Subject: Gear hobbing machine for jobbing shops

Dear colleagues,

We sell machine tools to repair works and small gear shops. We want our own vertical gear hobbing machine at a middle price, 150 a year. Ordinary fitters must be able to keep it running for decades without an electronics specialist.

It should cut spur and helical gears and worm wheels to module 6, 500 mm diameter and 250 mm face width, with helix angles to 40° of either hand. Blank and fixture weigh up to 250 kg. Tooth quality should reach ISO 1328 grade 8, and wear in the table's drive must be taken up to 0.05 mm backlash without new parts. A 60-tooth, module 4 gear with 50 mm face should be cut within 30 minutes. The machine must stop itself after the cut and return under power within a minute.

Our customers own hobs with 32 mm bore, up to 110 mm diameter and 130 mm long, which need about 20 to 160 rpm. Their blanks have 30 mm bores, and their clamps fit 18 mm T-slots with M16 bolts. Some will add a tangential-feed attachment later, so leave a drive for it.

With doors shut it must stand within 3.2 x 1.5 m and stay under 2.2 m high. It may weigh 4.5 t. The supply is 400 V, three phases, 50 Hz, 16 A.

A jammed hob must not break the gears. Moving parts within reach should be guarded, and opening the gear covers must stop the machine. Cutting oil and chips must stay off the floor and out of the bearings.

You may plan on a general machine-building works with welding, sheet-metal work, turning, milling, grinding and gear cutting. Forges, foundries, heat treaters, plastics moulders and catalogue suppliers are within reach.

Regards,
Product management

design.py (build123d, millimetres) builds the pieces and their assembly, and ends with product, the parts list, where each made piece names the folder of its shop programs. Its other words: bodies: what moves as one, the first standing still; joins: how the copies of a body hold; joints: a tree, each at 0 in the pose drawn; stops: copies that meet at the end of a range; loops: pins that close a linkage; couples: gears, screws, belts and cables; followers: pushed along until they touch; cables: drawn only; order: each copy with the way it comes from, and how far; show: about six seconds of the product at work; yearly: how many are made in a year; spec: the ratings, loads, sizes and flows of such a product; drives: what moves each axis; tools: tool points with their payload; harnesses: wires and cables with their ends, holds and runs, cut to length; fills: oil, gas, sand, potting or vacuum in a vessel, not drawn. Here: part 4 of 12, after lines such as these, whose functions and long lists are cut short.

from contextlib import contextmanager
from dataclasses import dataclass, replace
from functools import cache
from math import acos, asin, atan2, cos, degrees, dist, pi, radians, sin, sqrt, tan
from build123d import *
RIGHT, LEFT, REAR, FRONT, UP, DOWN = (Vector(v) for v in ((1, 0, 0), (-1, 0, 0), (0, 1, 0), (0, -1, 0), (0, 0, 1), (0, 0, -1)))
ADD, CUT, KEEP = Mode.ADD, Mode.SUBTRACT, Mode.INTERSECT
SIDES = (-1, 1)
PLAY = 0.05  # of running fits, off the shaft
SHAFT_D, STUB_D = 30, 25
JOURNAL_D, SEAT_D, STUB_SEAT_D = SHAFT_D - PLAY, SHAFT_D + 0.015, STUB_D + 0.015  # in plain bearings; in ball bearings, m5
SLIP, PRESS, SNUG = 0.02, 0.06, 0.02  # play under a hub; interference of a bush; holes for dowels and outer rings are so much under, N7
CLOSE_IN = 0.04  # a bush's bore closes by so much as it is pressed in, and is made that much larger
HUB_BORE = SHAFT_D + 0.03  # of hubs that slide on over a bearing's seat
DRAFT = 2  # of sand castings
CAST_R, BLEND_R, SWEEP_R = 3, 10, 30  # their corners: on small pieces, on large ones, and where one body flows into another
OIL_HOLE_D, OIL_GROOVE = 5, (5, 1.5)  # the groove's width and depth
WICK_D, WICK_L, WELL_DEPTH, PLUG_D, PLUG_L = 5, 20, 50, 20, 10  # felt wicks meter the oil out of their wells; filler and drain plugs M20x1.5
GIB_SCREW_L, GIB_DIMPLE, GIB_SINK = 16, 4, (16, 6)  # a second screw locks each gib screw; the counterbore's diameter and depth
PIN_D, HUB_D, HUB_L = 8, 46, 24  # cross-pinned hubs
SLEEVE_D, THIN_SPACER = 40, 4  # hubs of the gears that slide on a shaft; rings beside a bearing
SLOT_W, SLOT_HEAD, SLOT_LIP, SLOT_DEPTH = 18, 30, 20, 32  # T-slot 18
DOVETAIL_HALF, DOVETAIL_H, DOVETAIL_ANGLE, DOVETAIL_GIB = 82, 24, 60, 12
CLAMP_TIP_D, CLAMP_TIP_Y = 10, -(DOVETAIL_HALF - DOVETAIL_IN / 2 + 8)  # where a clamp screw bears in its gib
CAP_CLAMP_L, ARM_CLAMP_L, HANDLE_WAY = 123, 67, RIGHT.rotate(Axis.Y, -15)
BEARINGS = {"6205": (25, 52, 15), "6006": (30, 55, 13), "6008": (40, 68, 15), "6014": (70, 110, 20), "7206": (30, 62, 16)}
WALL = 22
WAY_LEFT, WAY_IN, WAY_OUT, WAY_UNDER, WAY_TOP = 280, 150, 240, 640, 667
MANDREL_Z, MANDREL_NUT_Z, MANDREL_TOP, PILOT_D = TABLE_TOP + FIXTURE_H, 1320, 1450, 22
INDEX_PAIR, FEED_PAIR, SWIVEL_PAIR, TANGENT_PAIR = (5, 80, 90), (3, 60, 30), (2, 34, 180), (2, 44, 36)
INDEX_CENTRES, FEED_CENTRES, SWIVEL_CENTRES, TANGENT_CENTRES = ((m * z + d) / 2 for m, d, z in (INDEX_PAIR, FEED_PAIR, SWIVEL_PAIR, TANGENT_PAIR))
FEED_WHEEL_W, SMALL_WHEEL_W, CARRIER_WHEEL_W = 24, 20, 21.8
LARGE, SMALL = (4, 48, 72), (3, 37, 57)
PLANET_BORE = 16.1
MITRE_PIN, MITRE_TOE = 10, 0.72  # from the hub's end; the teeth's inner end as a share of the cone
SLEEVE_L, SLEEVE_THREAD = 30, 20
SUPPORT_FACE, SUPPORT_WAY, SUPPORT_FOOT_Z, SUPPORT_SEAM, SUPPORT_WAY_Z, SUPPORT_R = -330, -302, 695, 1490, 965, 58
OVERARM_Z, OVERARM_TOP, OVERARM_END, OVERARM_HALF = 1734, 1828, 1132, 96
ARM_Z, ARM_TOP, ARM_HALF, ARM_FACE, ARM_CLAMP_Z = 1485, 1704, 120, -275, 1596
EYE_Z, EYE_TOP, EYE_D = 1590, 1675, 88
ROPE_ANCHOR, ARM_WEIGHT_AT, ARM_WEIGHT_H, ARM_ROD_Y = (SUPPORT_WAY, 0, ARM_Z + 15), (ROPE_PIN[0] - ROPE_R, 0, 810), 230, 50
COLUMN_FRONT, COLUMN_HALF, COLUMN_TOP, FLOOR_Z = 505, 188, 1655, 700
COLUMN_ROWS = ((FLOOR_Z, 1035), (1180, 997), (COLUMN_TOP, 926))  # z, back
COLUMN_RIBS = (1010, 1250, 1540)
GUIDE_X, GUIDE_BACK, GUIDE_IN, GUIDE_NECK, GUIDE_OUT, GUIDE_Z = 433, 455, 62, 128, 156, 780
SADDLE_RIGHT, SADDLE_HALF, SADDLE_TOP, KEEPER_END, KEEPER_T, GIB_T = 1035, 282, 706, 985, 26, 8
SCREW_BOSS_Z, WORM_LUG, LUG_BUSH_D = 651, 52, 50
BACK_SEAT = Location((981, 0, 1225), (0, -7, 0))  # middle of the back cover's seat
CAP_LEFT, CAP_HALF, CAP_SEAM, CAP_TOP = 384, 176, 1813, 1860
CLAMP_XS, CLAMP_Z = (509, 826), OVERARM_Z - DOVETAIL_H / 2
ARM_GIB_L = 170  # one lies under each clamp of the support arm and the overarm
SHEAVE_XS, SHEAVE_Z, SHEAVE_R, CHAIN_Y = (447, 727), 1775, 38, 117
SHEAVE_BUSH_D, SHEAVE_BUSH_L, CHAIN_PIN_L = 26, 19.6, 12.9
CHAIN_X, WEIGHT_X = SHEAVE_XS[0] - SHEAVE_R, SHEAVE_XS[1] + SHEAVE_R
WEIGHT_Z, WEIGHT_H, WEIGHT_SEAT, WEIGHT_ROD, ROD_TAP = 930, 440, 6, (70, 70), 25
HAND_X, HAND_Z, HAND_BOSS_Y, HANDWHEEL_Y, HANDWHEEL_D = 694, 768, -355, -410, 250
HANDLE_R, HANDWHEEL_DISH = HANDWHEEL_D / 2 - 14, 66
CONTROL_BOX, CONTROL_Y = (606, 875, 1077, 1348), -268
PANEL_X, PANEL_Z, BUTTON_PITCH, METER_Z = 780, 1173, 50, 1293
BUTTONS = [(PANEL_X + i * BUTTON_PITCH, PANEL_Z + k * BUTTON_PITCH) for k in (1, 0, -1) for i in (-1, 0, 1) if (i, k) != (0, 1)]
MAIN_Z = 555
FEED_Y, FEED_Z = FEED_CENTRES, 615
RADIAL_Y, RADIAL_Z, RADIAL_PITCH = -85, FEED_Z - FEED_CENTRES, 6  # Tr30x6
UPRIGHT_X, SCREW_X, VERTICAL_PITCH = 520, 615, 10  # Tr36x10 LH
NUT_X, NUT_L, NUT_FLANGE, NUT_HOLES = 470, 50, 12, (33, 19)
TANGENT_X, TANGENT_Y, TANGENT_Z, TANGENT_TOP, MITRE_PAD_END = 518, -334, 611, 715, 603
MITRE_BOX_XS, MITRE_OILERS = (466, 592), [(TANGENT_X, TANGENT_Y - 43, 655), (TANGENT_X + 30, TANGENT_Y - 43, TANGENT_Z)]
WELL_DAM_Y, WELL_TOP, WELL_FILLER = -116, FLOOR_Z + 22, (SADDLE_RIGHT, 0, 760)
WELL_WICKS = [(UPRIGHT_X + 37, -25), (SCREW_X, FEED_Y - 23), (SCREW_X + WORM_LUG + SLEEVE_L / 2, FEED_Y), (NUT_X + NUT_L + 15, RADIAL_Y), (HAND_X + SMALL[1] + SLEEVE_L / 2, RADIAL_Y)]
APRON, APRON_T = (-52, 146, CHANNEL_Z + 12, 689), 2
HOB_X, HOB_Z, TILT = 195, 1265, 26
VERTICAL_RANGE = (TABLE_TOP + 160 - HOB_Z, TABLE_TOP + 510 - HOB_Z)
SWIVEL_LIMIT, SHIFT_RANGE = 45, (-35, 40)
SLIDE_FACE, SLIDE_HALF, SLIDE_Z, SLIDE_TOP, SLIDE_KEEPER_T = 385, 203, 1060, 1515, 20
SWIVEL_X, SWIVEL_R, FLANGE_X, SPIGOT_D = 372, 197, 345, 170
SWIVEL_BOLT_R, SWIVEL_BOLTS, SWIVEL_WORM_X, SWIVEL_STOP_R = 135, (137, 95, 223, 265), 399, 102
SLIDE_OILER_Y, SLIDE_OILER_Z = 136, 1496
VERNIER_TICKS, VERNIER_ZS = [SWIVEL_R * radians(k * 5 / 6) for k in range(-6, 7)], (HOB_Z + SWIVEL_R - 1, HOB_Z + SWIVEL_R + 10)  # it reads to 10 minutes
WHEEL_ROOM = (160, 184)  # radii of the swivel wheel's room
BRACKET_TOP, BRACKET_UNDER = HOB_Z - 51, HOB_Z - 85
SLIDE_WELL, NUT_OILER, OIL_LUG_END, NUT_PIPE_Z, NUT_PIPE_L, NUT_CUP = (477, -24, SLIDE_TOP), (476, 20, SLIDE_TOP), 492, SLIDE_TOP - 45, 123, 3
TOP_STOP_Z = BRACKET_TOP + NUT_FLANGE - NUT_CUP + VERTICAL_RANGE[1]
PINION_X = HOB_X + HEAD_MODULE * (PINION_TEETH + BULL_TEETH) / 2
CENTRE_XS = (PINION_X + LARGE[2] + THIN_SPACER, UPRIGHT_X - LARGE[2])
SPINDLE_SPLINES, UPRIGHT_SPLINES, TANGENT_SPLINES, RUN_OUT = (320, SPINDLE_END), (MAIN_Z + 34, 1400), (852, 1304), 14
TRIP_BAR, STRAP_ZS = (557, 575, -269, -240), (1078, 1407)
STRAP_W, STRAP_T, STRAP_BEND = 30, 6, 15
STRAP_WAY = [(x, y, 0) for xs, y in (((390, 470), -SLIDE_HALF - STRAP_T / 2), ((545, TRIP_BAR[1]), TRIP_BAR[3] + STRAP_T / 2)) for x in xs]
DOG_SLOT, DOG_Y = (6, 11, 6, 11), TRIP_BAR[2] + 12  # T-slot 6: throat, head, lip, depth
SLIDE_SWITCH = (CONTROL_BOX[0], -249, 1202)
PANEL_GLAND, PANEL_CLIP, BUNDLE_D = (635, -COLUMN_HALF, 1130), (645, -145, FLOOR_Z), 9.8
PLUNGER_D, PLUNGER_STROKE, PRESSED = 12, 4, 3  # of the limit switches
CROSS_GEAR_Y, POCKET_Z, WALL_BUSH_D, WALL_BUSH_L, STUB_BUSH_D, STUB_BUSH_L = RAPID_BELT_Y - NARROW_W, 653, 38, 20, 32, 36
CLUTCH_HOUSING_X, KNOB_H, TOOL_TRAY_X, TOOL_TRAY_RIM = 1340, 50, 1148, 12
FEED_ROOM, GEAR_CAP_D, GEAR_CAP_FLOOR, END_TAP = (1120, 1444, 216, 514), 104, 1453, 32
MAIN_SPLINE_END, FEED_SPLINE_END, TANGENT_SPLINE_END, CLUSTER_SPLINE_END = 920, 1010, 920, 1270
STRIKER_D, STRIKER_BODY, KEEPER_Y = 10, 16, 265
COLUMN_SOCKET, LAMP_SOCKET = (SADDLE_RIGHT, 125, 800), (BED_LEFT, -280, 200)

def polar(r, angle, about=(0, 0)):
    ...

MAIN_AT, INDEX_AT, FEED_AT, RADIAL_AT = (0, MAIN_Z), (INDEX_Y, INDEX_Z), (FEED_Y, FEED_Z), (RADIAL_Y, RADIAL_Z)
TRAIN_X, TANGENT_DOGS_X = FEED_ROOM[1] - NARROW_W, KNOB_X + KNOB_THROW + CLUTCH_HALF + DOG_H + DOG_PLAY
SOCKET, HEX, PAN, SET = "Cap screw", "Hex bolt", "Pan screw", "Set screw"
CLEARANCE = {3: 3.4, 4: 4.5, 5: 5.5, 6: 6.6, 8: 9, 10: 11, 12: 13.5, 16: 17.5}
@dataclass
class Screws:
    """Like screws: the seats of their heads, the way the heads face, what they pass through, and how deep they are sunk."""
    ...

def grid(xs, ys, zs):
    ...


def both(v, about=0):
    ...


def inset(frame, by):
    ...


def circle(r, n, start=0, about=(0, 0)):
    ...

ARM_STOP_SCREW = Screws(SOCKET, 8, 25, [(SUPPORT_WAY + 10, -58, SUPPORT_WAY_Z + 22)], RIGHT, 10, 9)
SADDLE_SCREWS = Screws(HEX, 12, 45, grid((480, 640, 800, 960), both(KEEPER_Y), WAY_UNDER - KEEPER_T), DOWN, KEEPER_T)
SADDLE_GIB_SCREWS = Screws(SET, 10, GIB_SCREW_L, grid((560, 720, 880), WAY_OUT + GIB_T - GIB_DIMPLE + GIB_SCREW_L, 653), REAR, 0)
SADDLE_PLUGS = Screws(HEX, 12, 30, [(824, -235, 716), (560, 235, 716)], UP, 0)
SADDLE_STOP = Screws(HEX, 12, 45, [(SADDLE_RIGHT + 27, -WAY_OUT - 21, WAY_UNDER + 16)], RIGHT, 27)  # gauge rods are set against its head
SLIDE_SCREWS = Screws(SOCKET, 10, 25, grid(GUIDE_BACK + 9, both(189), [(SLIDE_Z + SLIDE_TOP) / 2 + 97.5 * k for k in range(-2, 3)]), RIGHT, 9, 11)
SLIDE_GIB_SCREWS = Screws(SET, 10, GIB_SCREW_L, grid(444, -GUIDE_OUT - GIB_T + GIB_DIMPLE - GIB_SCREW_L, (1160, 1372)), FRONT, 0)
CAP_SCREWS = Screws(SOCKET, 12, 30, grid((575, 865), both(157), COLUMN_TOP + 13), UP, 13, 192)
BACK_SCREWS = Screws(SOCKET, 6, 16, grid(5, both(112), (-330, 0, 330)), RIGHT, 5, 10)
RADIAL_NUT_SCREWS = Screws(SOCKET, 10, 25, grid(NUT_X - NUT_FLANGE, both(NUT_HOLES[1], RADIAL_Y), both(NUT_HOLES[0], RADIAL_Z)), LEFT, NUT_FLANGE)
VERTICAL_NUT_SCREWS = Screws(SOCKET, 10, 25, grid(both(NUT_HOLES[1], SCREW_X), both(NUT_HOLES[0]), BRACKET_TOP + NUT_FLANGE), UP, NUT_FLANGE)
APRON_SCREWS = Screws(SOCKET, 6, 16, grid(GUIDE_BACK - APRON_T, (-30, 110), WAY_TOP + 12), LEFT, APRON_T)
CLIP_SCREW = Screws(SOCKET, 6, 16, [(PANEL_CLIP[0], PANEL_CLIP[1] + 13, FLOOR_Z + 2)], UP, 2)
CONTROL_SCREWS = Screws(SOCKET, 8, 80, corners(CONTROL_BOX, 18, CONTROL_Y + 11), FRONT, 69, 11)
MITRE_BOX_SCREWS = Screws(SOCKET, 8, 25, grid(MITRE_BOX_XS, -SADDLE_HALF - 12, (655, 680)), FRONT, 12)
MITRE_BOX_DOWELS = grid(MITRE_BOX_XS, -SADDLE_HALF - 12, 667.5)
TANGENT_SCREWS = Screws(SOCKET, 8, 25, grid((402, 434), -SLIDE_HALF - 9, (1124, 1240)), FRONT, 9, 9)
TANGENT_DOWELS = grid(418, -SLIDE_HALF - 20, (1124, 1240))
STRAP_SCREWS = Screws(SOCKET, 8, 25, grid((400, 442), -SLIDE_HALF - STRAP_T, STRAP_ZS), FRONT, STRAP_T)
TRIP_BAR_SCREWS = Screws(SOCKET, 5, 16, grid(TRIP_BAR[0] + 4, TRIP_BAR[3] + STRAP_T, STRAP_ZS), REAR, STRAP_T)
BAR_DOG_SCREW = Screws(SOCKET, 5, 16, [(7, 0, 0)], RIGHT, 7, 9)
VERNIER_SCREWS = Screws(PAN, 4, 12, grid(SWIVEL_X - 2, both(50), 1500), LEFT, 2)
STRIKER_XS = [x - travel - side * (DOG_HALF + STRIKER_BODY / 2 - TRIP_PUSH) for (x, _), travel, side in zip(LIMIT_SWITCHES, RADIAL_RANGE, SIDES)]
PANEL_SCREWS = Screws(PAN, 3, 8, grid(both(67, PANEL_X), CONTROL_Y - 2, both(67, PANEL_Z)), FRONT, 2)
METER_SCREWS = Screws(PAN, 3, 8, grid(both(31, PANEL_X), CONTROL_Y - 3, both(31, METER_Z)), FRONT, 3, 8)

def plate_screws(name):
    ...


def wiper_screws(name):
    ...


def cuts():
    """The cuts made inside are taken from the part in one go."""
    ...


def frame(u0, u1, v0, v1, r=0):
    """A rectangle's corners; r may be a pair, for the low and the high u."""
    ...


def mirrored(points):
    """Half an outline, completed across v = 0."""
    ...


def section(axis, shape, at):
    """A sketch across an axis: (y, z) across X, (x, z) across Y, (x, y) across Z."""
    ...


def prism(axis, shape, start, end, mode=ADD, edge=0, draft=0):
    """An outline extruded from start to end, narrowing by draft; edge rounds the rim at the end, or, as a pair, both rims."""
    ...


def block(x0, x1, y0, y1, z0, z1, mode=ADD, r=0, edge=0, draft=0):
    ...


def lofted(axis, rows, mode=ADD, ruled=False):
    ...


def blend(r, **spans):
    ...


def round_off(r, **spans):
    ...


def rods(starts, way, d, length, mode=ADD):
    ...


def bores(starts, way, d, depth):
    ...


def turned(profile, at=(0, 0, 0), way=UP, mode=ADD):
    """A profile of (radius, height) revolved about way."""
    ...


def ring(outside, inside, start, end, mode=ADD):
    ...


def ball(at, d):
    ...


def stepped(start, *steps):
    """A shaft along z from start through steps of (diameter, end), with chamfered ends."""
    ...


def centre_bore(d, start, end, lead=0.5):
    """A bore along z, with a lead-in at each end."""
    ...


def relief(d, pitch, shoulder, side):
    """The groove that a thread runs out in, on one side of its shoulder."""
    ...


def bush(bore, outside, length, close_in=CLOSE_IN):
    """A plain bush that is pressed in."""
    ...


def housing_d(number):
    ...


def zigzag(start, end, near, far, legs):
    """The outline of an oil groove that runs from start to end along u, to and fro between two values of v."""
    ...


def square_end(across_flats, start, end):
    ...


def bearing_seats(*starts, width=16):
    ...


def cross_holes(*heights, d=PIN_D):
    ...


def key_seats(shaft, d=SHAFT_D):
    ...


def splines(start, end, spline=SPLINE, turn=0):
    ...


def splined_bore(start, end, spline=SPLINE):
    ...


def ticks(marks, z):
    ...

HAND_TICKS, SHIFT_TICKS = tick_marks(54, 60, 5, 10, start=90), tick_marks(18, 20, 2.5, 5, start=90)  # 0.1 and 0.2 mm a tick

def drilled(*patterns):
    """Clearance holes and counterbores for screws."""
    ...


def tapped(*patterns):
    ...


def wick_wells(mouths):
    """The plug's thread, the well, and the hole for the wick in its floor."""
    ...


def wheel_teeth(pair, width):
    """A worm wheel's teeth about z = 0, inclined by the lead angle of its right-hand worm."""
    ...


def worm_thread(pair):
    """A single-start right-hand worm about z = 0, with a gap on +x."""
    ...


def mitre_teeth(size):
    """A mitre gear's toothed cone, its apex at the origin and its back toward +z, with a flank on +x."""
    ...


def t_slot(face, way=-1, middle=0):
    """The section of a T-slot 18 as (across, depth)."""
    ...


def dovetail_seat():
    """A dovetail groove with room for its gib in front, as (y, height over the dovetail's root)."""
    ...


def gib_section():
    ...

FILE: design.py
def support_arm_casting():
    root = SUPPORT_WAY - DOVETAIL_H
    with BuildPart() as arm:
        block(root, ARM_FACE, *both(ARM_HALF), ARM_Z - 30, ARM_TOP + 30, r=(2, 10))
        lofted("X", [(ARM_FACE, frame(-98, 98, ARM_Z + 10, ARM_TOP - 8, 20)), (-12, frame(-32, 32, EYE_Z + 30, EYE_TOP - 19, 16))], ruled=True)
        rods((0, 0, EYE_Z - 30), UP, EYE_D, EYE_TOP - EYE_Z + 60)
        blend(12, x=ARM_FACE)
        blend(8, x=(-EYE_D, 0))
        prism("Y", [(root, ARM_Z), (-EYE_D / 2 - 1, ARM_Z), (-EYE_D / 2 - 1, EYE_Z), (EYE_D, EYE_Z), (EYE_D, EYE_TOP), (-EYE_D, EYE_TOP), (-EYE_D, ARM_TOP), (root, ARM_TOP)], *both(ARM_HALF), KEEP)
        for z in (EYE_Z, EYE_TOP):
            round_off(2, x=both(EYE_D / 2), z=z)
        lofted("X", [(SUPPORT_WAY - 1, frame(-44, 44, ARM_Z + 30, ARM_TOP - 24, 12)), (-80, frame(-30, 30, EYE_Z + 2, EYE_TOP - 14, 12))], CUT, ruled=True)
        for side in SIDES:
            turned([(0, ARM_HALF - 10), (15.5, ARM_HALF - 10), (15.5, ARM_HALF + 6, 2), (0, ARM_HALF + 6)], (root + DOVETAIL_H / 2, 0, ARM_CLAMP_Z), REAR * side)
        block(root - 10, root, *both(ARM_HALF + 10), ARM_Z, ARM_TOP, CUT)
        block(root, SUPPORT_WAY, *both(DOVETAIL_HALF - DOVETAIL_H), ARM_Z, ARM_TOP, CUT)
    return arm.part


def make_support_arm():
    root = SUPPORT_WAY - DOVETAIL_H
    with BuildPart() as arm:
        add(support_arm_casting())
        prism("Z", [(root + h, y) for y, h in dovetail_seat()], ARM_Z, ARM_TOP, CUT)
        bores((0, 0, EYE_Z), UP, 45, EYE_TOP - EYE_Z)
        clamp_bore(root + DOVETAIL_H / 2, ARM_CLAMP_Z)
        bores(ROPE_ANCHOR, RIGHT, 6, 16)
    return arm.part


def clamp_bore(x, z):
    bores((x, CLAMP_TIP_Y + 2, z), FRONT, 16, 110)


def make_support_bush():
    with BuildPart() as flanged:
        stepped(-9, (60, 0), (45 + PRESS, EYE_TOP - EYE_Z))
        centre_bore(PILOT_D + CLOSE_IN / 2, -9, EYE_TOP - EYE_Z)
    return flanged.part


def make_arm_stop():
    with BuildPart() as stop:
        prism("X", frame(-86, -36, SUPPORT_WAY_Z, SUPPORT_WAY_Z + 44, 3), SUPPORT_WAY, SUPPORT_WAY + 18)
        drilled(ARM_STOP_SCREW)
    return stop.part


def make_arm_gib():
    root = SUPPORT_WAY - DOVETAIL_H
    with BuildPart() as gib:
        prism("Z", [(root + h, y) for y, h in gib_section()], *both(ARM_GIB_L / 2, ARM_CLAMP_Z))
        bores((root + DOVETAIL_H / 2, CLAMP_TIP_Y, ARM_CLAMP_Z), FRONT, CLAMP_TIP_D + 0.2, DOVETAIL_GIB)
    return gib.part


def clamp_screw(reach, collar):
    """M16 from its tip at the origin; reach is the middle of its ball."""
    with BuildPart() as screw:
        stepped(0, (CLAMP_TIP_D, 10))
        stepped(9, (16, reach - 22), (collar, reach - 14), (22, reach - 6))
        relief(16, 2, reach - 22, -1)
        ball((0, 0, reach), 32)
        bores(UP * reach - HANDLE_WAY * 3, HANDLE_WAY, 10, 20)
        bores(UP * reach + HANDLE_WAY * 14, HANDLE_WAY, 20, 5)
    return screw.part


def make_cap_clamp():
    return clamp_screw(CAP_CLAMP_L, 56)


def make_arm_clamp():
    return clamp_screw(ARM_CLAMP_L, 30)


def make_clamp_handle():
    with BuildPart() as handle:
        turned([(0, -11), (4, -11), (5, -10), (5, 0), (6.5, 0), (10, 98, 8), (0, 98)])
        relief(10, 1.5, 0, -1)
    return handle.part


# ---------------------------------------------------------------- Hob column


def column_rows(wall=0):
    return [(z, frame(COLUMN_FRONT + wall, back - wall, *both(COLUMN_HALF - wall), (26 - wall / 2, 48 - wall))) for z, back in COLUMN_ROWS]


def hob_column_casting():
    link = (HAND_X, RADIAL_Y, RADIAL_Z + SMALL[2])
    with BuildPart() as column:
        lofted("Z", column_rows())
        block(GUIDE_BACK, SADDLE_RIGHT + 80, *both(SADDLE_HALF), WAY_UNDER, SADDLE_TOP, edge=16)
        blend(SWEEP_R, z=SADDLE_TOP)
        block(SADDLE_RIGHT, SADDLE_RIGHT + 80, *both(SADDLE_HALF), WAY_UNDER, COLUMN_TOP, CUT)
        prism("Z", mirrored([(GUIDE_BACK, GUIDE_NECK), (COLUMN_FRONT - 0.5, GUIDE_NECK, BLEND_R), (COLUMN_FRONT + 0.5, GUIDE_NECK + 26), (COLUMN_FRONT + 10, GUIDE_NECK + 26)]), WAY_TOP, COLUMN_TOP)
        block(GUIDE_X, GUIDE_BACK, *both(GUIDE_OUT), GUIDE_Z, COLUMN_TOP)
        block(GUIDE_BACK, MITRE_PAD_END, -SADDLE_HALF, -WAY_OUT, WAY_UNDER, FLOOR_Z - 6)
        rods(list(SADDLE_PLUGS.seats), DOWN, 38, 25)
        turned([(0, 0), (66, 0), (66, 85, 10), (0, 85)], (HAND_X, -255, 708), FRONT)
        block(*both(45, HAND_X), -260, 5 - COLUMN_HALF, FLOOR_Z, HAND_Z)
        turned([(0, -5), (92, -5), (63, 2, 20), (60, -HAND_BOSS_Y - COLUMN_HALF, 6), (0, -HAND_BOSS_Y - COLUMN_HALF)], (HAND_X, -COLUMN_HALF, HAND_Z), FRONT)
        rods([COLUMN_SOCKET, WELL_FILLER], LEFT, 40, 15)
        # The room for shaft, screw and counterweight
        with BuildPart(mode=CUT):
            lofted("Z", column_rows(WALL - 2))
            block(COLUMN_FRONT, SADDLE_RIGHT, *both(COLUMN_HALF), COLUMN_TOP - 30, COLUMN_TOP, CUT)
            block(565, 885, -143, 143, COLUMN_TOP - 35, COLUMN_TOP, r=16)
            block(GUIDE_X, 560, *both(GUIDE_IN), GUIDE_Z + 36, COLUMN_TOP - 30)
            block(GUIDE_X, GUIDE_BACK, *both(GUIDE_IN), GUIDE_Z, COLUMN_TOP)
            with cuts():
                bores((HAND_X, RADIAL_Y - SMALL[2], HAND_Z), FRONT, 60, 40)
                block(COLUMN_FRONT, SADDLE_RIGHT, WELL_DAM_Y - 8, WELL_DAM_Y, FLOOR_Z, WELL_TOP, CUT)
                bores((UPRIGHT_X, 0, FLOOR_Z), UP, 66, WELL_TOP - FLOOR_Z)
                for _, side, z in grid(0, SIDES, COLUMN_RIBS):
                    prism("X", [(side * y, z + h, r) for y, h, r in mirrored([(COLUMN_HALF, 10, 0), (146, 7, 5)])], COLUMN_FRONT, SADDLE_RIGHT, CUT)
        with BuildPart(mode=Mode.PRIVATE) as opening:
            prism("X", frame(-128, 128, -368, 368, 32), 0, 40)
            prism("X", frame(-96, 96, -335, 335, 24), -40, 0)
        add(BACK_SEAT * opening.part, mode=CUT)
        bores((732, -COLUMN_HALF, 1457), REAR, 68, 2 * COLUMN_HALF)  # for a lifting bar
        block(GUIDE_BACK, SADDLE_RIGHT, -WAY_OUT, WAY_OUT + GIB_T, WAY_UNDER, WAY_TOP, CUT)
        # Lugs that hang between the bed's ways
        rods(link, UP, 54, HAND_Z - RADIAL_Z - 2 * SMALL[2])
        prism("X", frame(RADIAL_Y - 45, RADIAL_Y + 36, RADIAL_Z - 46, WAY_TOP + 12, 12), NUT_X, NUT_X + NUT_L)
        prism("Y", [(NUT_X + NUT_L, RADIAL_Z + 28), (NUT_X + NUT_L + 25, RADIAL_Z + 28), (NUT_X + NUT_L + 100, WAY_TOP), (NUT_X + NUT_L, WAY_TOP)], *both(27, RADIAL_Y))
        prism("X", frame(*both(34, RADIAL_Y), RADIAL_Z - 34, WAY_TOP + 22, 20), HAND_X + SMALL[1], HAND_X + SMALL[1] + SLEEVE_L)
        prism("X", frame(-66, 44, MAIN_Z - 45, WAY_TOP + 12, 12), UPRIGHT_X + 51, UPRIGHT_X + 84)
        block(SCREW_X - 52, SCREW_X, -48, 50, FEED_Z - 15, FEED_Z + 37, CUT)
        bores((SCREW_X - 45, *FEED_AT), RIGHT, 72, 60)
        prism("X", frame(*both(34, FEED_Y), FEED_Z - 34, WAY_TOP + 22, 20), SCREW_X + WORM_LUG, SCREW_X + WORM_LUG + SLEEVE_L)
        rods((SCREW_X, 0, SCREW_BOSS_Z), UP, 56, 20)
        rods((UPRIGHT_X, 0, MAIN_Z + LARGE[2] + 1), UP, 74, 45)
    return column.part


def saddle_grooves():
    """The oil grooves of the saddle's ways as (x, y); each has a corner under its plug."""
    starts = [(x - (x - GUIDE_BACK - 20) // 165 * 165, y) for x, y, _ in SADDLE_PLUGS.seats]
    return [zigzag(x, x + legs * 82.5, y, y * 0.72, legs) for x, y in starts for legs in [int((SADDLE_RIGHT - 20 - x) / 82.5)]]


def make_hob_column():
    with BuildPart() as column:
        add(hob_column_casting())
        with cuts():
            bores((NUT_X, *RADIAL_AT), RIGHT, 46, NUT_L)
            bores([(HAND_X + SMALL[1], *RADIAL_AT), (SCREW_X + WORM_LUG, *FEED_AT)], RIGHT, LUG_BUSH_D, SLEEVE_L)
            bores((UPRIGHT_X + 49, *MAIN_AT), RIGHT, housing_d("6008"), SLEEVE_L)
            bores((UPRIGHT_X + 49, *MAIN_AT), RIGHT, 62, 40)
            bores((UPRIGHT_X, 0, MAIN_Z + LARGE[2]), UP, housing_d("6006"), 13)
            bores((UPRIGHT_X, 0, COLUMN_TOP), DOWN, housing_d("6006"), 13)
            bores((UPRIGHT_X, 0, MAIN_Z + LARGE[2]), UP, 46, 1100)
            bores((SCREW_X, 0, SCREW_BOSS_Z), UP, WALL_BUSH_D, FLOOR_Z - SCREW_BOSS_Z)
            bores((HAND_X, RADIAL_Y, RADIAL_Z + SMALL[2]), UP, SHAFT_D, 120)
            bores((HAND_X, HAND_BOSS_Y, HAND_Z), REAR, SHAFT_D, 220)
            bores(PANEL_GLAND, REAR, 16, WALL)  # for the panel's wires
            bores(COLUMN_SOCKET, LEFT, 25, WALL + 10)
            bores(CLIP_SCREW.seats, DOWN, CLIP_SCREW.d, FLOOR_Z - WAY_TOP + 1)
            bores(grid(WEIGHT_X + WEIGHT_ROD[0], both(WEIGHT_ROD[1]), FLOOR_Z), DOWN, 12, ROD_TAP)
            bores(WELL_FILLER, LEFT, PLUG_D, WALL + 10)
            for (x, y), low in zip(WELL_WICKS, (WAY_TOP, WAY_TOP, FEED_Z, RADIAL_Z, RADIAL_Z)):
                bores((x, y, FLOOR_Z), DOWN, WICK_D, FLOOR_Z - low)
            bores([(BACK_SEAT * Pos(at)).position for at in BACK_SCREWS.seats], -BACK_SEAT.x_axis.direction, BACK_SCREWS.d, BACK_SCREWS.length + 2)
            bores(MITRE_BOX_DOWELS, REAR, 8 - SNUG, 20)
            tapped(SADDLE_SCREWS, SADDLE_GIB_SCREWS, SADDLE_PLUGS, SADDLE_STOP, CAP_SCREWS, RADIAL_NUT_SCREWS, APRON_SCREWS, CONTROL_SCREWS, MITRE_BOX_SCREWS, *wiper_screws("Saddle"), *map(plate_screws, ("Type plate", "Number plate", "Feed plate")))
        with cuts():  # oil from the plugs to the ways
            bores([(x, y, WAY_TOP) for x, y, _ in SADDLE_PLUGS.seats], UP, OIL_HOLE_D, 40)
            for groove in saddle_grooves():
                prism("Z", groove, WAY_TOP, WAY_TOP + OIL_GROOVE[1], CUT)
    return column.part


def make_apron():
    """Keeps chips and cutting oil off the gears under the column."""
    with BuildPart() as apron:
        prism("X", frame(*APRON, 6), GUIDE_BACK - APRON_T, GUIDE_BACK)
        bores([(GUIDE_BACK, *at) for at in (MAIN_AT, FEED_AT)], LEFT, SHAFT_D + 4, APRON_T)
        drilled(APRON_SCREWS)
    return apron.part


def back_cover_casting():
    with BuildPart() as cover:
        prism("X", frame(-126, 126, -366, 366, 30), 0, 14, edge=6, draft=DRAFT)
    return cover.part


def make_back_cover():
    with BuildPart() as cover:
        add(back_cover_casting())
        drilled(BACK_SCREWS)
        bores((14, 0, 178), LEFT, 10, 14)
    return cover.part


def make_cover_handle():
    with BuildPart() as handle:
        stepped(-12, (10, 0), (14, 62), (24, 76))
        relief(10, 1.5, 0, -1)
    return handle.part


def make_saddle_keeper():
    with BuildPart() as keeper:
        block(GUIDE_BACK, KEEPER_END, -41, 17, *both(KEEPER_T / 2))
        bores(grid(sorted({at[0] for at in SADDLE_SCREWS.seats}), 0, -KEEPER_T / 2), UP, CLEARANCE[12], KEEPER_T)
        bores(grid(STRIKER_XS, 0, -KEEPER_T / 2), UP, STRIKER_D, KEEPER_T)
    return keeper.part


def make_saddle_gib():
    with BuildPart() as gib:
        block(GUIDE_BACK, SADDLE_RIGHT, WAY_OUT + PLAY, WAY_OUT + GIB_T, WAY_UNDER, WAY_TOP)
        bores(list(SADDLE_GIB_SCREWS.seats), FRONT, 10.2, SADDLE_GIB_SCREWS.length)
    return gib.part


def column_cap_casting():
    back = COLUMN_ROWS[-1][1]
    with BuildPart() as cap:
        lofted("Z", [(z, frame(CAP_LEFT, back - lean, *both(CAP_HALF), (36, 48))) for z, lean in ((COLUMN_TOP, 4), (CAP_TOP, 30))], ruled=True)
        fillet(cap.faces().sort_by(Axis.Z)[-1].edges(), 32)
        block(COLUMN_FRONT, back, *both(COLUMN_HALF), COLUMN_TOP, COLUMN_TOP + 18, r=(26, 48), edge=11)
        for x in CLAMP_XS:
            turned([(0, 0), (32, 0), (29, 6), (0, 6)], (x, -CAP_HALF, CLAMP_Z), FRONT)
        for at in grid((532, 830), both(150), CAP_TOP - 26):
            turned([(0, 0), (13, 0), (11, 30, 4), (0, 30)], at)
        blend(4, z=(CAP_TOP - 30, CAP_TOP))
        blend(4, y=-CAP_HALF, z=both(40, CLAMP_Z))
        with BuildPart(mode=CUT):  # the seam under its crown
            block(CAP_LEFT - 2, back, *both(CAP_HALF + 2), *both(1, CAP_SEAM))
            block(CAP_LEFT + 1, back - 25, *both(CAP_HALF - 1), *both(1, CAP_SEAM), CUT, r=(35, 47))
        prism("X", [(-OVERARM_HALF - 3, OVERARM_Z), (OVERARM_HALF + 3, OVERARM_Z), (OVERARM_HALF + 3, OVERARM_TOP + 4, 18), (-OVERARM_HALF - 3, OVERARM_TOP + 4, 18)], CAP_LEFT, back, CUT)
        block(480, 880, -85, 85, COLUMN_TOP, COLUMN_TOP + 35, CUT, r=20, edge=10, draft=DRAFT)
        a, b = SHEAVE_XS
        for side in SIDES:  # the chains' ways, and cored rooms in the cheeks
            prism("Y", [(a - 50, COLUMN_TOP), (a + 46, COLUMN_TOP), (a + 46, SHEAVE_Z + 10), (b - 46, SHEAVE_Z + 10), (b - 46, COLUMN_TOP), (b + 66, COLUMN_TOP), (b + 66, SHEAVE_Z + 52, 40), (a - 50, SHEAVE_Z + 52, 40)], *both(10, side * CHAIN_Y), CUT)
            for x0, x1 in ((525, 590), (842, 885)):
                block(x0, x1, side * (CHAIN_Y - 5), side * (CHAIN_Y + 21), COLUMN_TOP, SHEAVE_Z + 46, CUT, r=10, edge=6, draft=DRAFT / 2)
            block(600, b - 36, side * (CHAIN_Y - 5), side * (CAP_HALF - 18), COLUMN_TOP, SHEAVE_Z + 46, CUT, r=14, edge=8, draft=DRAFT / 2)
    return cap.part


def make_column_cap():
    with BuildPart() as cap:
        add(column_cap_casting())
        prism("X", [(y, OVERARM_Z - h) for y, h in dovetail_seat()], CAP_LEFT, COLUMN_ROWS[-1][1], CUT)
        for side in SIDES:
            bores(grid(SHEAVE_XS, side * CAP_HALF, SHEAVE_Z), FRONT * side, 20, 78)
        for x in CLAMP_XS:
            clamp_bore(x, CLAMP_Z)
        drilled(CAP_SCREWS)
    return cap.part


def make_sheave():
    with BuildPart() as sheave:
        turned(mirrored([(SHEAVE_BUSH_D / 2, 9), (SHEAVE_R + 3, 9), (SHEAVE_R + 3, CHAIN_PIN_L / 2 + 0.35), (SHEAVE_R - 6, CHAIN_PIN_L / 2 + 0.35)]))
    return sheave.part


def make_sheave_bush():
    return bush(20 + PRESS, SHEAVE_BUSH_D, SHEAVE_BUSH_L)


def make_sheave_pin():
    with BuildPart() as pin:
        stepped(-76, (20 + PRESS / 2, 0), (40, 4), (16, 7))
    return pin.part


def make_chain():
    """The last ten links of a roller chain ISO 606 083 with their anchor bolt; the rest is one of the cables."""
    pitch = 12.7
    with BuildPart() as chain:
        stepped(-16, (10, 0), (16, 8))
        block(-6, 6, -3.8, 3.8, 8, 24)
        rods([(0, -CHAIN_PIN_L / 2, 18 + k * pitch) for k in range(10)], REAR, 7, CHAIN_PIN_L)
        link = extrude(section("Y", frame(-5.5, 5.5, -5.5, pitch + 5.5, 5.5), 0), 0.75, both=True, mode=Mode.PRIVATE)
        add([Pos(0, y, 18 + k * pitch) * link for k in range(10) for y in both((4.7, 3)[k % 2])])
    return chain.part


def make_counterweight():
    with BuildPart() as weight:
        block(-100, 100, -140, 140, 0, WEIGHT_H)
        bores(grid(WEIGHT_ROD[0], both(WEIGHT_ROD[1]), 0), UP, 17, WEIGHT_H)
        bores(grid(WEIGHT_ROD[0], both(WEIGHT_ROD[1]), 0), UP, 32, WEIGHT_SEAT)
        bores(grid(0, both(CHAIN_Y), WEIGHT_H), DOWN, 32, WEIGHT_SEAT)
        bores(grid(0, both(CHAIN_Y), WEIGHT_H), DOWN, 10, 30)
    return weight.part


def guide_rod(foot, height):
    with BuildPart() as rod:
        stepped(-20, (12, 0), (25, foot), (16.5, height))
        relief(12, 1.75, 0, -1)
    return rod.part


def make_guide_rod():
    return guide_rod(WEIGHT_Z + WEIGHT_SEAT - VERTICAL_RANGE[1] - FLOOR_Z, 940)


def feed_nut(thread):
    with BuildPart() as nut:
        prism("Z", frame(-44, 44, -29, 29, 10), -NUT_FLANGE, 0)
        stepped(-2, (46 - PLAY, NUT_L))
        ring(47, 45, 0, 2, CUT)
        centre_bore(thread, -NUT_FLANGE, NUT_L, 1)
        bores(grid(both(NUT_HOLES[0]), both(NUT_HOLES[1]), 0), DOWN, CLEARANCE[10], NUT_FLANGE)
    return nut.part


def make_radial_nut():
    return feed_nut(30)


def make_vertical_nut():
    with BuildPart() as nut:
        add(feed_nut(36))
        bores((0, 0, -NUT_FLANGE), UP, 53, NUT_CUP)
    return nut.part


def make_oil_pipe():
    with BuildPart() as pipe:
        ring(6, 3, 0, NUT_PIPE_L)
    return pipe.part


def make_vertical_screw():
    """Left-handed, so that the slide feeds down while the column feeds in. Its nut goes on over the upper end, where a washer then stops it."""
    with BuildPart() as screw:
        stepped(FEED_Z - FEED_WHEEL_W / 2, (JOURNAL_D, FLOOR_Z), (SEAT_D, FLOOR_Z + 11), (36, FLOOR_Z + 40), (25, FLOOR_Z + 60), (36, TOP_STOP_Z))
        cross_holes(FEED_Z + FEED_WHEEL_W)
        bores((0, 0, TOP_STOP_Z), DOWN, 12, END_TAP)
    return screw.part


def make_upright_shaft():
    start, end = UPRIGHT_SPLINES
    with BuildPart() as shaft:
        stepped(start, (JOURNAL_D, end), (25, end + RUN_OUT), (JOURNAL_D, COLUMN_TOP))
        bearing_seats(MAIN_Z + LARGE[2], COLUMN_TOP - 14, width=13)
        splines(start, end)
        cross_holes(MAIN_Z + LARGE[2] - MITRE_PIN)
    return shaft.part


def make_hand_shaft():
    with BuildPart() as shaft:
        stepped(26, (JOURNAL_D, RADIAL_Y - HANDWHEEL_Y + 45))
        cross_holes(SMALL[2] - MITRE_PIN, RADIAL_Y - HANDWHEEL_Y + 12)
    return shaft.part


def make_hand_link():
    with BuildPart() as shaft:
        stepped(26, (JOURNAL_D, HAND_Z - RADIAL_Z - 26))
        cross_holes(SMALL[2] - MITRE_PIN, HAND_Z - RADIAL_Z - SMALL[2] + MITRE_PIN)
    return shaft.part


def make_lug_bush():
    with BuildPart() as oiled:
        add(bush(SLEEVE_D, LUG_BUSH_D, SLEEVE_L))
        bores((0, 0, SLEEVE_L / 2), RIGHT, WICK_D, LUG_BUSH_D)
    return oiled.part


def make_hand_dial():
    with BuildPart() as dial:
        stepped(0, (108, 30), (56, HAND_BOSS_Y - HANDWHEEL_Y))
        centre_bore(SHAFT_D, 0, HAND_BOSS_Y - HANDWHEEL_Y)
        bores((0, 0, 42), RIGHT, 8, 30)
        ticks(HAND_TICKS, 0)
    return dial.part


def handwheel_casting():
    rim_r, dish = HANDLE_R, HANDWHEEL_DISH
    with BuildPart() as wheel:
        turned([(0, 0), (HUB_D / 2, 0), (HUB_D / 2, 22), (30, 24), (30, 54, 8), (0, 54)])
        turned(frame(*both(14, rim_r), *both(15, dish), 13))
        with BuildPart(mode=Mode.PRIVATE) as spoke:
            for x, z, width in ((18, 39, 13), (rim_r, dish, 10)):
                with BuildSketch(Plane.YZ.offset(x)):
                    with Locations((0, z)):
                        Ellipse(width, 7)
            loft()
        add([Rot(0, 0, 72 * k) * spoke.part for k in range(5)])
        rods((rim_r, 0, dish), UP, 22, 17)
    return wheel.part


def make_handwheel():
    with BuildPart() as wheel:
        add(handwheel_casting())
        bores((HANDLE_R, 0, HANDWHEEL_DISH + 17), DOWN, 10, 18)
        Hole(SHAFT_D / 2)
        bores((*polar(-40, 18), 12), Vector(polar(1, 18)), PIN_D, 80)
    return wheel.part


def make_wheel_handle():
    """DIN 39."""
    with BuildPart() as handle:
        turned([(0, -14), (5, -14), (5, 0), (9, 0), (6.5, 24, 30), (17, 72, 22), (9, 90, 8), (0, 90)])
    return handle.part


# ---------------------------------------------------------------- Controls on the column


def control_box_casting():
    with BuildPart() as box:
        prism("Y", frame(*CONTROL_BOX, 18), -COLUMN_HALF, CONTROL_Y, edge=9)
        block(TRIP_BAR[1] + 3, CONTROL_BOX[0] + 4, -226, -208, 1256, 1286)
        with BuildPart(mode=CUT):
            prism("Y", frame(*inset(CONTROL_BOX, 7), 12), -COLUMN_HALF, CONTROL_Y + 6, edge=CAST_R)
            bores([Vector(at) + FRONT * 5 for at in CONTROL_SCREWS.seats], REAR, 28, 80)
        with cuts():
            prism("Y", frame(*both(65, PANEL_X), *both(65, PANEL_Z), 15), CONTROL_Y, CONTROL_Y + 6, CUT)
            bores((PANEL_X, CONTROL_Y, METER_Z), REAR, 64, 6)
    return box.part


def make_control_box():
    with BuildPart() as box:
        add(control_box_casting())
        with cuts():
            bores(SLIDE_SWITCH, RIGHT, 18, 8)
            tapped(PANEL_SCREWS, METER_SCREWS)
            drilled(CONTROL_SCREWS)
    return box.part


def make_button_panel():
    with BuildPart() as panel:
        prism("Y", frame(*both(75, PANEL_X), *both(75, PANEL_Z), 12), CONTROL_Y, CONTROL_Y - 2)
        bores([(x, CONTROL_Y, z) for x, z in BUTTONS], FRONT, 22.5, 2)
        drilled(PANEL_SCREWS)
    return panel.part


def make_button(proud):
    """A 22 mm push button or signal lamp with its contact block."""
    with BuildPart() as button:
        turned([(0, -48), (11, -48), (11, 0), (18, 0), (18, 4), (15, 6), (15, 14), (11, 14), (11, proud, 3), (0, proud)])
    return button.part


def make_ammeter():
    with BuildPart() as meter:
        block(-36, 36, -36, 36, 0, 10, r=3)
        rods((0, 0, 0), DOWN, 60, 45)
        block(-27, 27, -8, 27, 8, 10, CUT, r=3)
        drilled(Screws(PAN, 3, 8, grid(both(31), both(31), 3), UP, 3, 8))
    return meter.part


def plunger_room(at):
    bores(at, DOWN, PLUNGER_D + 0.1, 12)
    bores(Vector(at) + DOWN * 10, DOWN, PLUNGER_D + 3.2, 3 + PLUNGER_STROKE)

def make_plunger(tip, roller_d):
    """A limit switch's roller plunger; free, it stands tip over the switch's head."""
    with BuildPart() as plunger:
        rods((0, 0, -13), UP, PLUNGER_D + 3, 3)
        rods((0, 0, -10), UP, PLUNGER_D, 12 + tip - roller_d / 2)
        rods((0, -2, tip - roller_d / 2), REAR, roller_d, 4)
    return plunger.part


def make_plunger_switch():
    with BuildPart() as switch:
        stepped(-50, (18, 0), (24, 5))
        plunger_room((0, 0, 5))
    return switch.part


# ---------------------------------------------------------------- Gears that serve in several places


def pinned_mitre(size):
    with BuildPart() as gear:
        add(mitre_teeth(size))
        stepped(size[1] - 2, (HUB_D, size[2] - 1.5), (38, size[2]))
        centre_bore(SHAFT_D, 0, size[2])
        cross_holes(size[2] - MITRE_PIN)
    return gear.part


def make_large_mitre():
    return pinned_mitre(LARGE)


def make_small_mitre():
    return pinned_mitre(SMALL)


def make_large_sliding_mitre():
    with BuildPart() as gear:
        add(mitre_teeth(LARGE))
        stepped(LARGE[1] - 2, (48, LARGE[1] + 1), (SLEEVE_D + SNUG, LARGE[1] + SLEEVE_L), (SLEEVE_D, LARGE[1] + SLEEVE_L + SLEEVE_THREAD))
        splined_bore(0, 100)
    return gear.part


def sleeve(start):
    """A journal from start upward, and the thread for its two lock nuts."""
    stepped(start - 2, (SLEEVE_D - PLAY, start + SLEEVE_L), (SLEEVE_D, start + SLEEVE_L + SLEEVE_THREAD))


def make_small_sliding_mitre():
    with BuildPart() as gear:
        add(mitre_teeth(SMALL))
        sleeve(SMALL[1])
        splined_bore(0, 100)
    return gear.part


def make_screw_mitre():
    with BuildPart() as gear:
        add(mitre_teeth(SMALL))
        sleeve(SMALL[1])
        with BuildSketch():  # its own key slides in the screw's keyway
            Circle(SHAFT_D / 2 + PLAY)
            with Locations((SHAFT_D / 2, 0)):
                Rectangle(8, 8, mode=CUT)
        extrude(amount=100, mode=CUT)
    return gear.part


def make_planet_mitre():
    with BuildPart() as gear:
        add(mitre_teeth(SMALL))
        Hole(PLANET_BORE / 2)
    return gear.part


def make_feed_wheel():
    with BuildPart() as wheel:
        wheel_teeth(FEED_PAIR, FEED_WHEEL_W)
        stepped(0, (HUB_D, FEED_WHEEL_W / 2 + HUB_L))
        centre_bore(SHAFT_D, -FEED_WHEEL_W / 2, FEED_WHEEL_W / 2 + HUB_L)
        cross_holes(FEED_WHEEL_W)
    return wheel.part


def make_sliding_worm():
    with BuildPart() as worm:
        add(worm_thread(FEED_PAIR))
        rods((0, 0, 0), UP, LUG_BUSH_D, WORM_LUG)
        sleeve(WORM_LUG)
        splined_bore(-30, WORM_LUG + SLEEVE_L + SLEEVE_THREAD)
    return worm.part


def make_feed_worm():
    with BuildPart() as worm:
        add(worm_thread(FEED_PAIR))
        stepped(0, (HUB_D, 25 + HUB_L))
        centre_bore(HUB_BORE, -25, 25 + HUB_L)
        cross_holes(25 + HUB_L / 2)
    return worm.part


def make_collar():
    with BuildPart() as collar:
        stepped(0, (38, 1.5), (HUB_D, HUB_L))
        centre_bore(HUB_BORE, 0, HUB_L)
        cross_holes(HUB_L / 2)
    return collar.part


# ---------------------------------------------------------------- Hob slide


def hob_slide_casting():
    with BuildPart() as slide:
        prism("X", frame(*both(SLIDE_HALF), SLIDE_Z, SLIDE_TOP, 16), GUIDE_BACK, SLIDE_FACE, edge=11)
        turned(mirrored([(0, SLIDE_HALF + 12), (26, SLIDE_HALF + 12)]), (SWIVEL_WORM_X, 0, HOB_Z + SWIVEL_CENTRES), REAR)
        blend(6, z=(HOB_Z, SLIDE_TOP))
        rods((SWIVEL_X, 0, HOB_Z), RIGHT, 2 * SWIVEL_R, 20)
        prism("X", frame(-64, 64, HOB_Z, SLIDE_TOP - 4, 10), SLIDE_FACE + 10, SWIVEL_X)
        block(SWIVEL_X, GUIDE_BACK, *both(SLIDE_HALF + 2), SLIDE_Z, SLIDE_TOP, KEEP)
        block(GUIDE_X, GUIDE_BACK, -GUIDE_OUT - GIB_T, GUIDE_OUT, SLIDE_Z, SLIDE_TOP, CUT)
        # The bracket that reaches into the column
        block(GUIDE_X, SCREW_X + 38, -55, 55, BRACKET_UNDER, BRACKET_TOP, r=(0, 20))
        for side in SIDES:
            prism("Y", [(GUIDE_X, BRACKET_UNDER), (SCREW_X + 10, BRACKET_UNDER), (GUIDE_BACK + 20, SLIDE_Z + 11), (GUIDE_X, SLIDE_Z + 11)], side * 42, side * 55)
        blend(6, y=both(42), z=BRACKET_UNDER)
        rods((GUIDE_X, 0, HOB_Z), RIGHT, 88, UPRIGHT_X - LARGE[2] - GUIDE_X - 1)
        block(GUIDE_X, OIL_LUG_END, -42, 34, SLIDE_TOP - WELL_DEPTH - WICK_L, SLIDE_TOP, r=(0, 6))
        bores((UPRIGHT_X, 0, SLIDE_TOP), DOWN, 70, WELL_DEPTH + WICK_L)  # the boring bar's way to the bracket
    return slide.part


def slide_grooves():
    """The oil grooves of the slide's ways as (y, z)."""
    return [[(side * y, z, r) for z, y, r in zigzag(SLIDE_OILER_Z, SLIDE_Z + 40, SLIDE_OILER_Y, GUIDE_IN + 24, 4)] for side in SIDES]


def make_hob_slide():
    axis, worm_z = (0, 0, HOB_Z), HOB_Z + SWIVEL_CENTRES
    with BuildPart() as slide:
        add(hob_slide_casting())
        # Spigot seat, circular T-slot 18 and the room for the swivel wheel
        with cuts():
            bores((SWIVEL_X, 0, HOB_Z), RIGHT, SPIGOT_D, 14)
            bores((SWIVEL_X, 0, HOB_Z), RIGHT, 70, CENTRE_XS[0] - SWIVEL_X)
            for x, way in zip(CENTRE_XS, (RIGHT, LEFT)):
                bores((x, 0, HOB_Z), way, housing_d("7206"), BEARINGS["7206"][2])
            bores((SWIVEL_X, 0, HOB_Z), RIGHT, 54, 80)
            turned(t_slot(SWIVEL_X, 1, SWIVEL_BOLT_R), axis, RIGHT, CUT)
            bores((SWIVEL_X + SLOT_LIP, SWIVEL_BOLT_R, HOB_Z), RIGHT, 40, GUIDE_X - SWIVEL_X - SLOT_LIP)
            turned(frame(*WHEEL_ROOM, SWIVEL_X, SWIVEL_WORM_X + 12), axis, RIGHT, CUT)
        with BuildSketch(Plane.YZ.offset(SWIVEL_X)):
            SlotArc(Edge.make_three_point_arc(*(polar(SWIVEL_STOP_R, 180 + a, (0, HOB_Z)) for a in (-SWIVEL_LIMIT + 0.25, 0, SWIVEL_LIMIT - 0.25))), 13)
        extrude(amount=14, mode=CUT)
        with cuts():
            bores((UPRIGHT_X, 0, HOB_Z - LARGE[1] - 1), DOWN, housing_d("6008"), SLEEVE_L)
            bores((UPRIGHT_X, 0, BRACKET_TOP), DOWN, 62, 40)
            bores((SCREW_X, 0, BRACKET_TOP), DOWN, 46, 40)
            bores((SWIVEL_WORM_X, 25, worm_z), FRONT, 40, 240)
            bores((SWIVEL_WORM_X, 25, worm_z), REAR, 20, 32)
            bores(grid(CHAIN_X, both(CHAIN_Y), SLIDE_TOP), DOWN, 10, 22)
            bores(grid(SLIDE_FACE, both(SLIDE_OILER_Y), SLIDE_OILER_Z), RIGHT, 8, 12)
            bores(TANGENT_DOWELS, REAR, 8 - SNUG, 50)
            bores([(x, -SLIDE_HALF, z) for x, _, z in SLIDE_GIB_SCREWS.seats], REAR, *GIB_SINK)
            tapped(SLIDE_SCREWS, SLIDE_GIB_SCREWS, VERTICAL_NUT_SCREWS, TANGENT_SCREWS, STRAP_SCREWS, VERNIER_SCREWS, *wiper_screws("Slide"))
        with cuts():  # oil from the oilers to the ways
            wick_wells([SLIDE_WELL])
            bores(NUT_OILER, DOWN, 8, 12)
            bores(NUT_OILER, DOWN, 6.5, SLIDE_TOP - NUT_PIPE_Z + 4)
            bores((OIL_LUG_END, NUT_OILER[1], NUT_PIPE_Z), LEFT, 6, OIL_LUG_END - NUT_OILER[0])
            bores(grid(GUIDE_X, both(SLIDE_OILER_Y), SLIDE_OILER_Z), LEFT, OIL_HOLE_D, GUIDE_X - SLIDE_FACE)
            for groove in slide_grooves():
                prism("X", groove, GUIDE_X, GUIDE_X - OIL_GROOVE[1], CUT)
    return slide.part


def make_slide_keeper():
    with BuildPart() as keeper:
        prism("X", frame(132, SLIDE_HALF, SLIDE_Z, SLIDE_TOP, (2, 16)), GUIDE_BACK, GUIDE_BACK + SLIDE_KEEPER_T)
        drilled(SLIDE_SCREWS)
    return keeper.part


def make_slide_gib():
    with BuildPart() as gib:
        block(GUIDE_X, GUIDE_BACK, -GUIDE_OUT - GIB_T, -GUIDE_OUT - PLAY, SLIDE_Z, SLIDE_TOP)
        bores(list(SLIDE_GIB_SCREWS.seats), REAR, 10.2, SLIDE_GIB_SCREWS.length)
    return gib.part


def make_centre_shaft():
    with BuildPart() as shaft:
        stepped(PINION_X + 34, (SHAFT_D - SLIP, UPRIGHT_X - 34))
        bearing_seats(CENTRE_XS[0], CENTRE_XS[1] - BEARINGS["7206"][2])
        cross_holes(PINION_X + LARGE[2] - MITRE_PIN, UPRIGHT_X - LARGE[2] + MITRE_PIN)
    return shaft.part


def make_swivel_worm():
    with BuildPart() as worm:
        add(worm_thread(SWIVEL_PAIR))
        stepped(-55, (20 - PLAY, -20), (26, 160), (20 - PLAY, 222))
        square_end(14, 198, 222)
    return worm.part


def make_worm_bush():
    return bush(20, 40, 34)


def make_swivel_wheel():
    with BuildPart() as wheel:
        wheel_teeth(SWIVEL_PAIR, SMALL_WHEEL_W)
        rods((0, 0, 0), DOWN, 352, SWIVEL_WORM_X - SWIVEL_X)
        with cuts():
            bores((0, 0, SMALL_WHEEL_W), DOWN, 322, SMALL_WHEEL_W + SWIVEL_WORM_X - SWIVEL_X)
            drilled(Screws(SOCKET, 6, 16, [(x, y, SWIVEL_X + 5 - SWIVEL_WORM_X) for x, y in circle(169, 6)], UP, 5, 33))
    return wheel.part


def make_vernier():
    with BuildPart() as plate:
        prism("X", frame(-62, 62, HOB_Z + 150, SLIDE_TOP - 6, 10), SWIVEL_X, SWIVEL_X - 2)
        bores((SWIVEL_X, 0, HOB_Z), LEFT, 2 * SWIVEL_R + 1, 2)
        for y in VERNIER_TICKS:
            block(SWIVEL_X - 2, SWIVEL_X - 1.7, *both(0.1, y), *VERNIER_ZS, CUT)
        drilled(VERNIER_SCREWS)
    return plate.part


def make_trip_strap():
    with BuildPart() as strap:
        with BuildLine() as path:
            FilletPolyline(*STRAP_WAY, radius=STRAP_BEND)
        sweep(section("X", frame(*both(STRAP_T / 2, STRAP_WAY[0][1]), *both(STRAP_W / 2)), STRAP_WAY[0][0]), path.wire())
        for screws in (STRAP_SCREWS, TRIP_BAR_SCREWS):
            bores([(x, y, 0) for x, y, z in screws.seats if z == STRAP_ZS[0]], -screws.way, CLEARANCE[screws.d], STRAP_T)
    return strap.part


def make_trip_bar():
    throat, head, lip, depth = DOG_SLOT
    with BuildPart() as bar:
        block(*TRIP_BAR, SLIDE_Z, 1542)
        block(TRIP_BAR[1] - lip, TRIP_BAR[1], *both(throat / 2, DOG_Y), SLIDE_Z, 1542, CUT)
        block(TRIP_BAR[1] - depth, TRIP_BAR[1] - lip, *both(head / 2, DOG_Y), SLIDE_Z, 1542, CUT)
        tapped(TRIP_BAR_SCREWS)
    return bar.part


def make_bar_dog():
    with BuildPart() as dog:
        prism("Y", mirrored([(0, 17), (11, 17), (16, 8)]), -12, 12)
        for side in SIDES:
            block(-1.5, 0, *both(DOG_SLOT[0] / 2 - PLAY), side * 6, side * 17)
        drilled(BAR_DOG_SCREW)
    return dog.part


def make_t_nut():
    """DIN 508, for a slot of 6."""
    with BuildPart() as nut:
        prism("Z", mirrored([(-10, 5), (-6, 5), (-6, 2.85), (-2, 2.85)]), -5, 5)
        bores((0, 0, 0), LEFT, 5, 10)
    return nut.part


# ---------------------------------------------------------------- Tangential feed


def mitre_box_casting():
    apex = Vector(TANGENT_X, TANGENT_Y, TANGENT_Z)
    with BuildPart() as box:
        prism("X", frame(TANGENT_Y - 42, -SADDLE_HALF, TANGENT_Z - 42, TANGENT_Z + 52, (40, 0)), TANGENT_X + SMALL[1] + SLEEVE_L, TANGENT_X - 44, edge=(CAST_R, 8))
        turned([(0, 10), (43, 10), (43, TANGENT_TOP - TANGENT_Z, 8), (0, TANGENT_TOP - TANGENT_Z)], apex)
        block(*both(36, TANGENT_X), TANGENT_Y, -SADDLE_HALF, TANGENT_Z, FLOOR_Z - 4)
        prism("Y", frame(GUIDE_BACK, MITRE_PAD_END, WAY_UNDER, FLOOR_Z - 4, 8), -SADDLE_HALF, -SADDLE_HALF - 12)
        rods(MITRE_OILERS, REAR, 16, 6)
        with cuts():
            prism("X", frame(TANGENT_Y - 35, -SADDLE_HALF, TANGENT_Z - 35, TANGENT_Z + 40, (30, 0)), TANGENT_X - 37, TANGENT_X + SMALL[1], CUT)
            prism("Z", frame(*both(34, TANGENT_X), *both(34, TANGENT_Y), 33), TANGENT_Z + 16, TANGENT_Z + SMALL[2], CUT)
    return box.part


def make_mitre_box():
    apex = Vector(TANGENT_X, TANGENT_Y, TANGENT_Z)
    with BuildPart() as box:
        add(mitre_box_casting())
        with cuts():
            bores(apex + UP * (SMALL[2] - MITRE_PIN), REAR, 12, 60)
            bores(apex, UP, SHAFT_D, 110)
            bores(apex, RIGHT, 68, 70)
            bores(apex, LEFT, 32, 45)
            bores(MITRE_OILERS + MITRE_BOX_DOWELS, REAR, 8, 12)
            drilled(MITRE_BOX_SCREWS)
            bores(list(MITRE_BOX_SCREWS.seats), FRONT, 14, 90)
    return box.part


def make_mitre_bush():
    return bush(SLEEVE_D, 68, SLEEVE_L)


def make_tangent_shaft():
    with BuildPart() as shaft:
        stepped(297, (JOURNAL_D, TANGENT_SPLINE_END), (25, 1332), (36, CLUTCH_HOUSING_X - PLAY), (JOURNAL_D, TANGENT_DOGS_X), (STUB_D - PLAY, GEAR_CAP_FLOOR + PLAY))
        splines(297, TANGENT_SPLINE_END)
        key_seats("Tangent shaft")
        bores((0, 0, GEAR_CAP_FLOOR + PLAY), DOWN, 12, END_TAP)
    return shaft.part


def make_tangent_upright():
    with BuildPart() as shaft:
        stepped(TANGENT_Z + 26, (JOURNAL_D, TANGENT_TOP), (34, TANGENT_TOP + 6), (28, 790), (25, TANGENT_SPLINES[0]), (JOURNAL_D, TANGENT_SPLINES[1]))
        splines(*TANGENT_SPLINES)
        cross_holes(TANGENT_Z + SMALL[2] - MITRE_PIN)
    return shaft.part
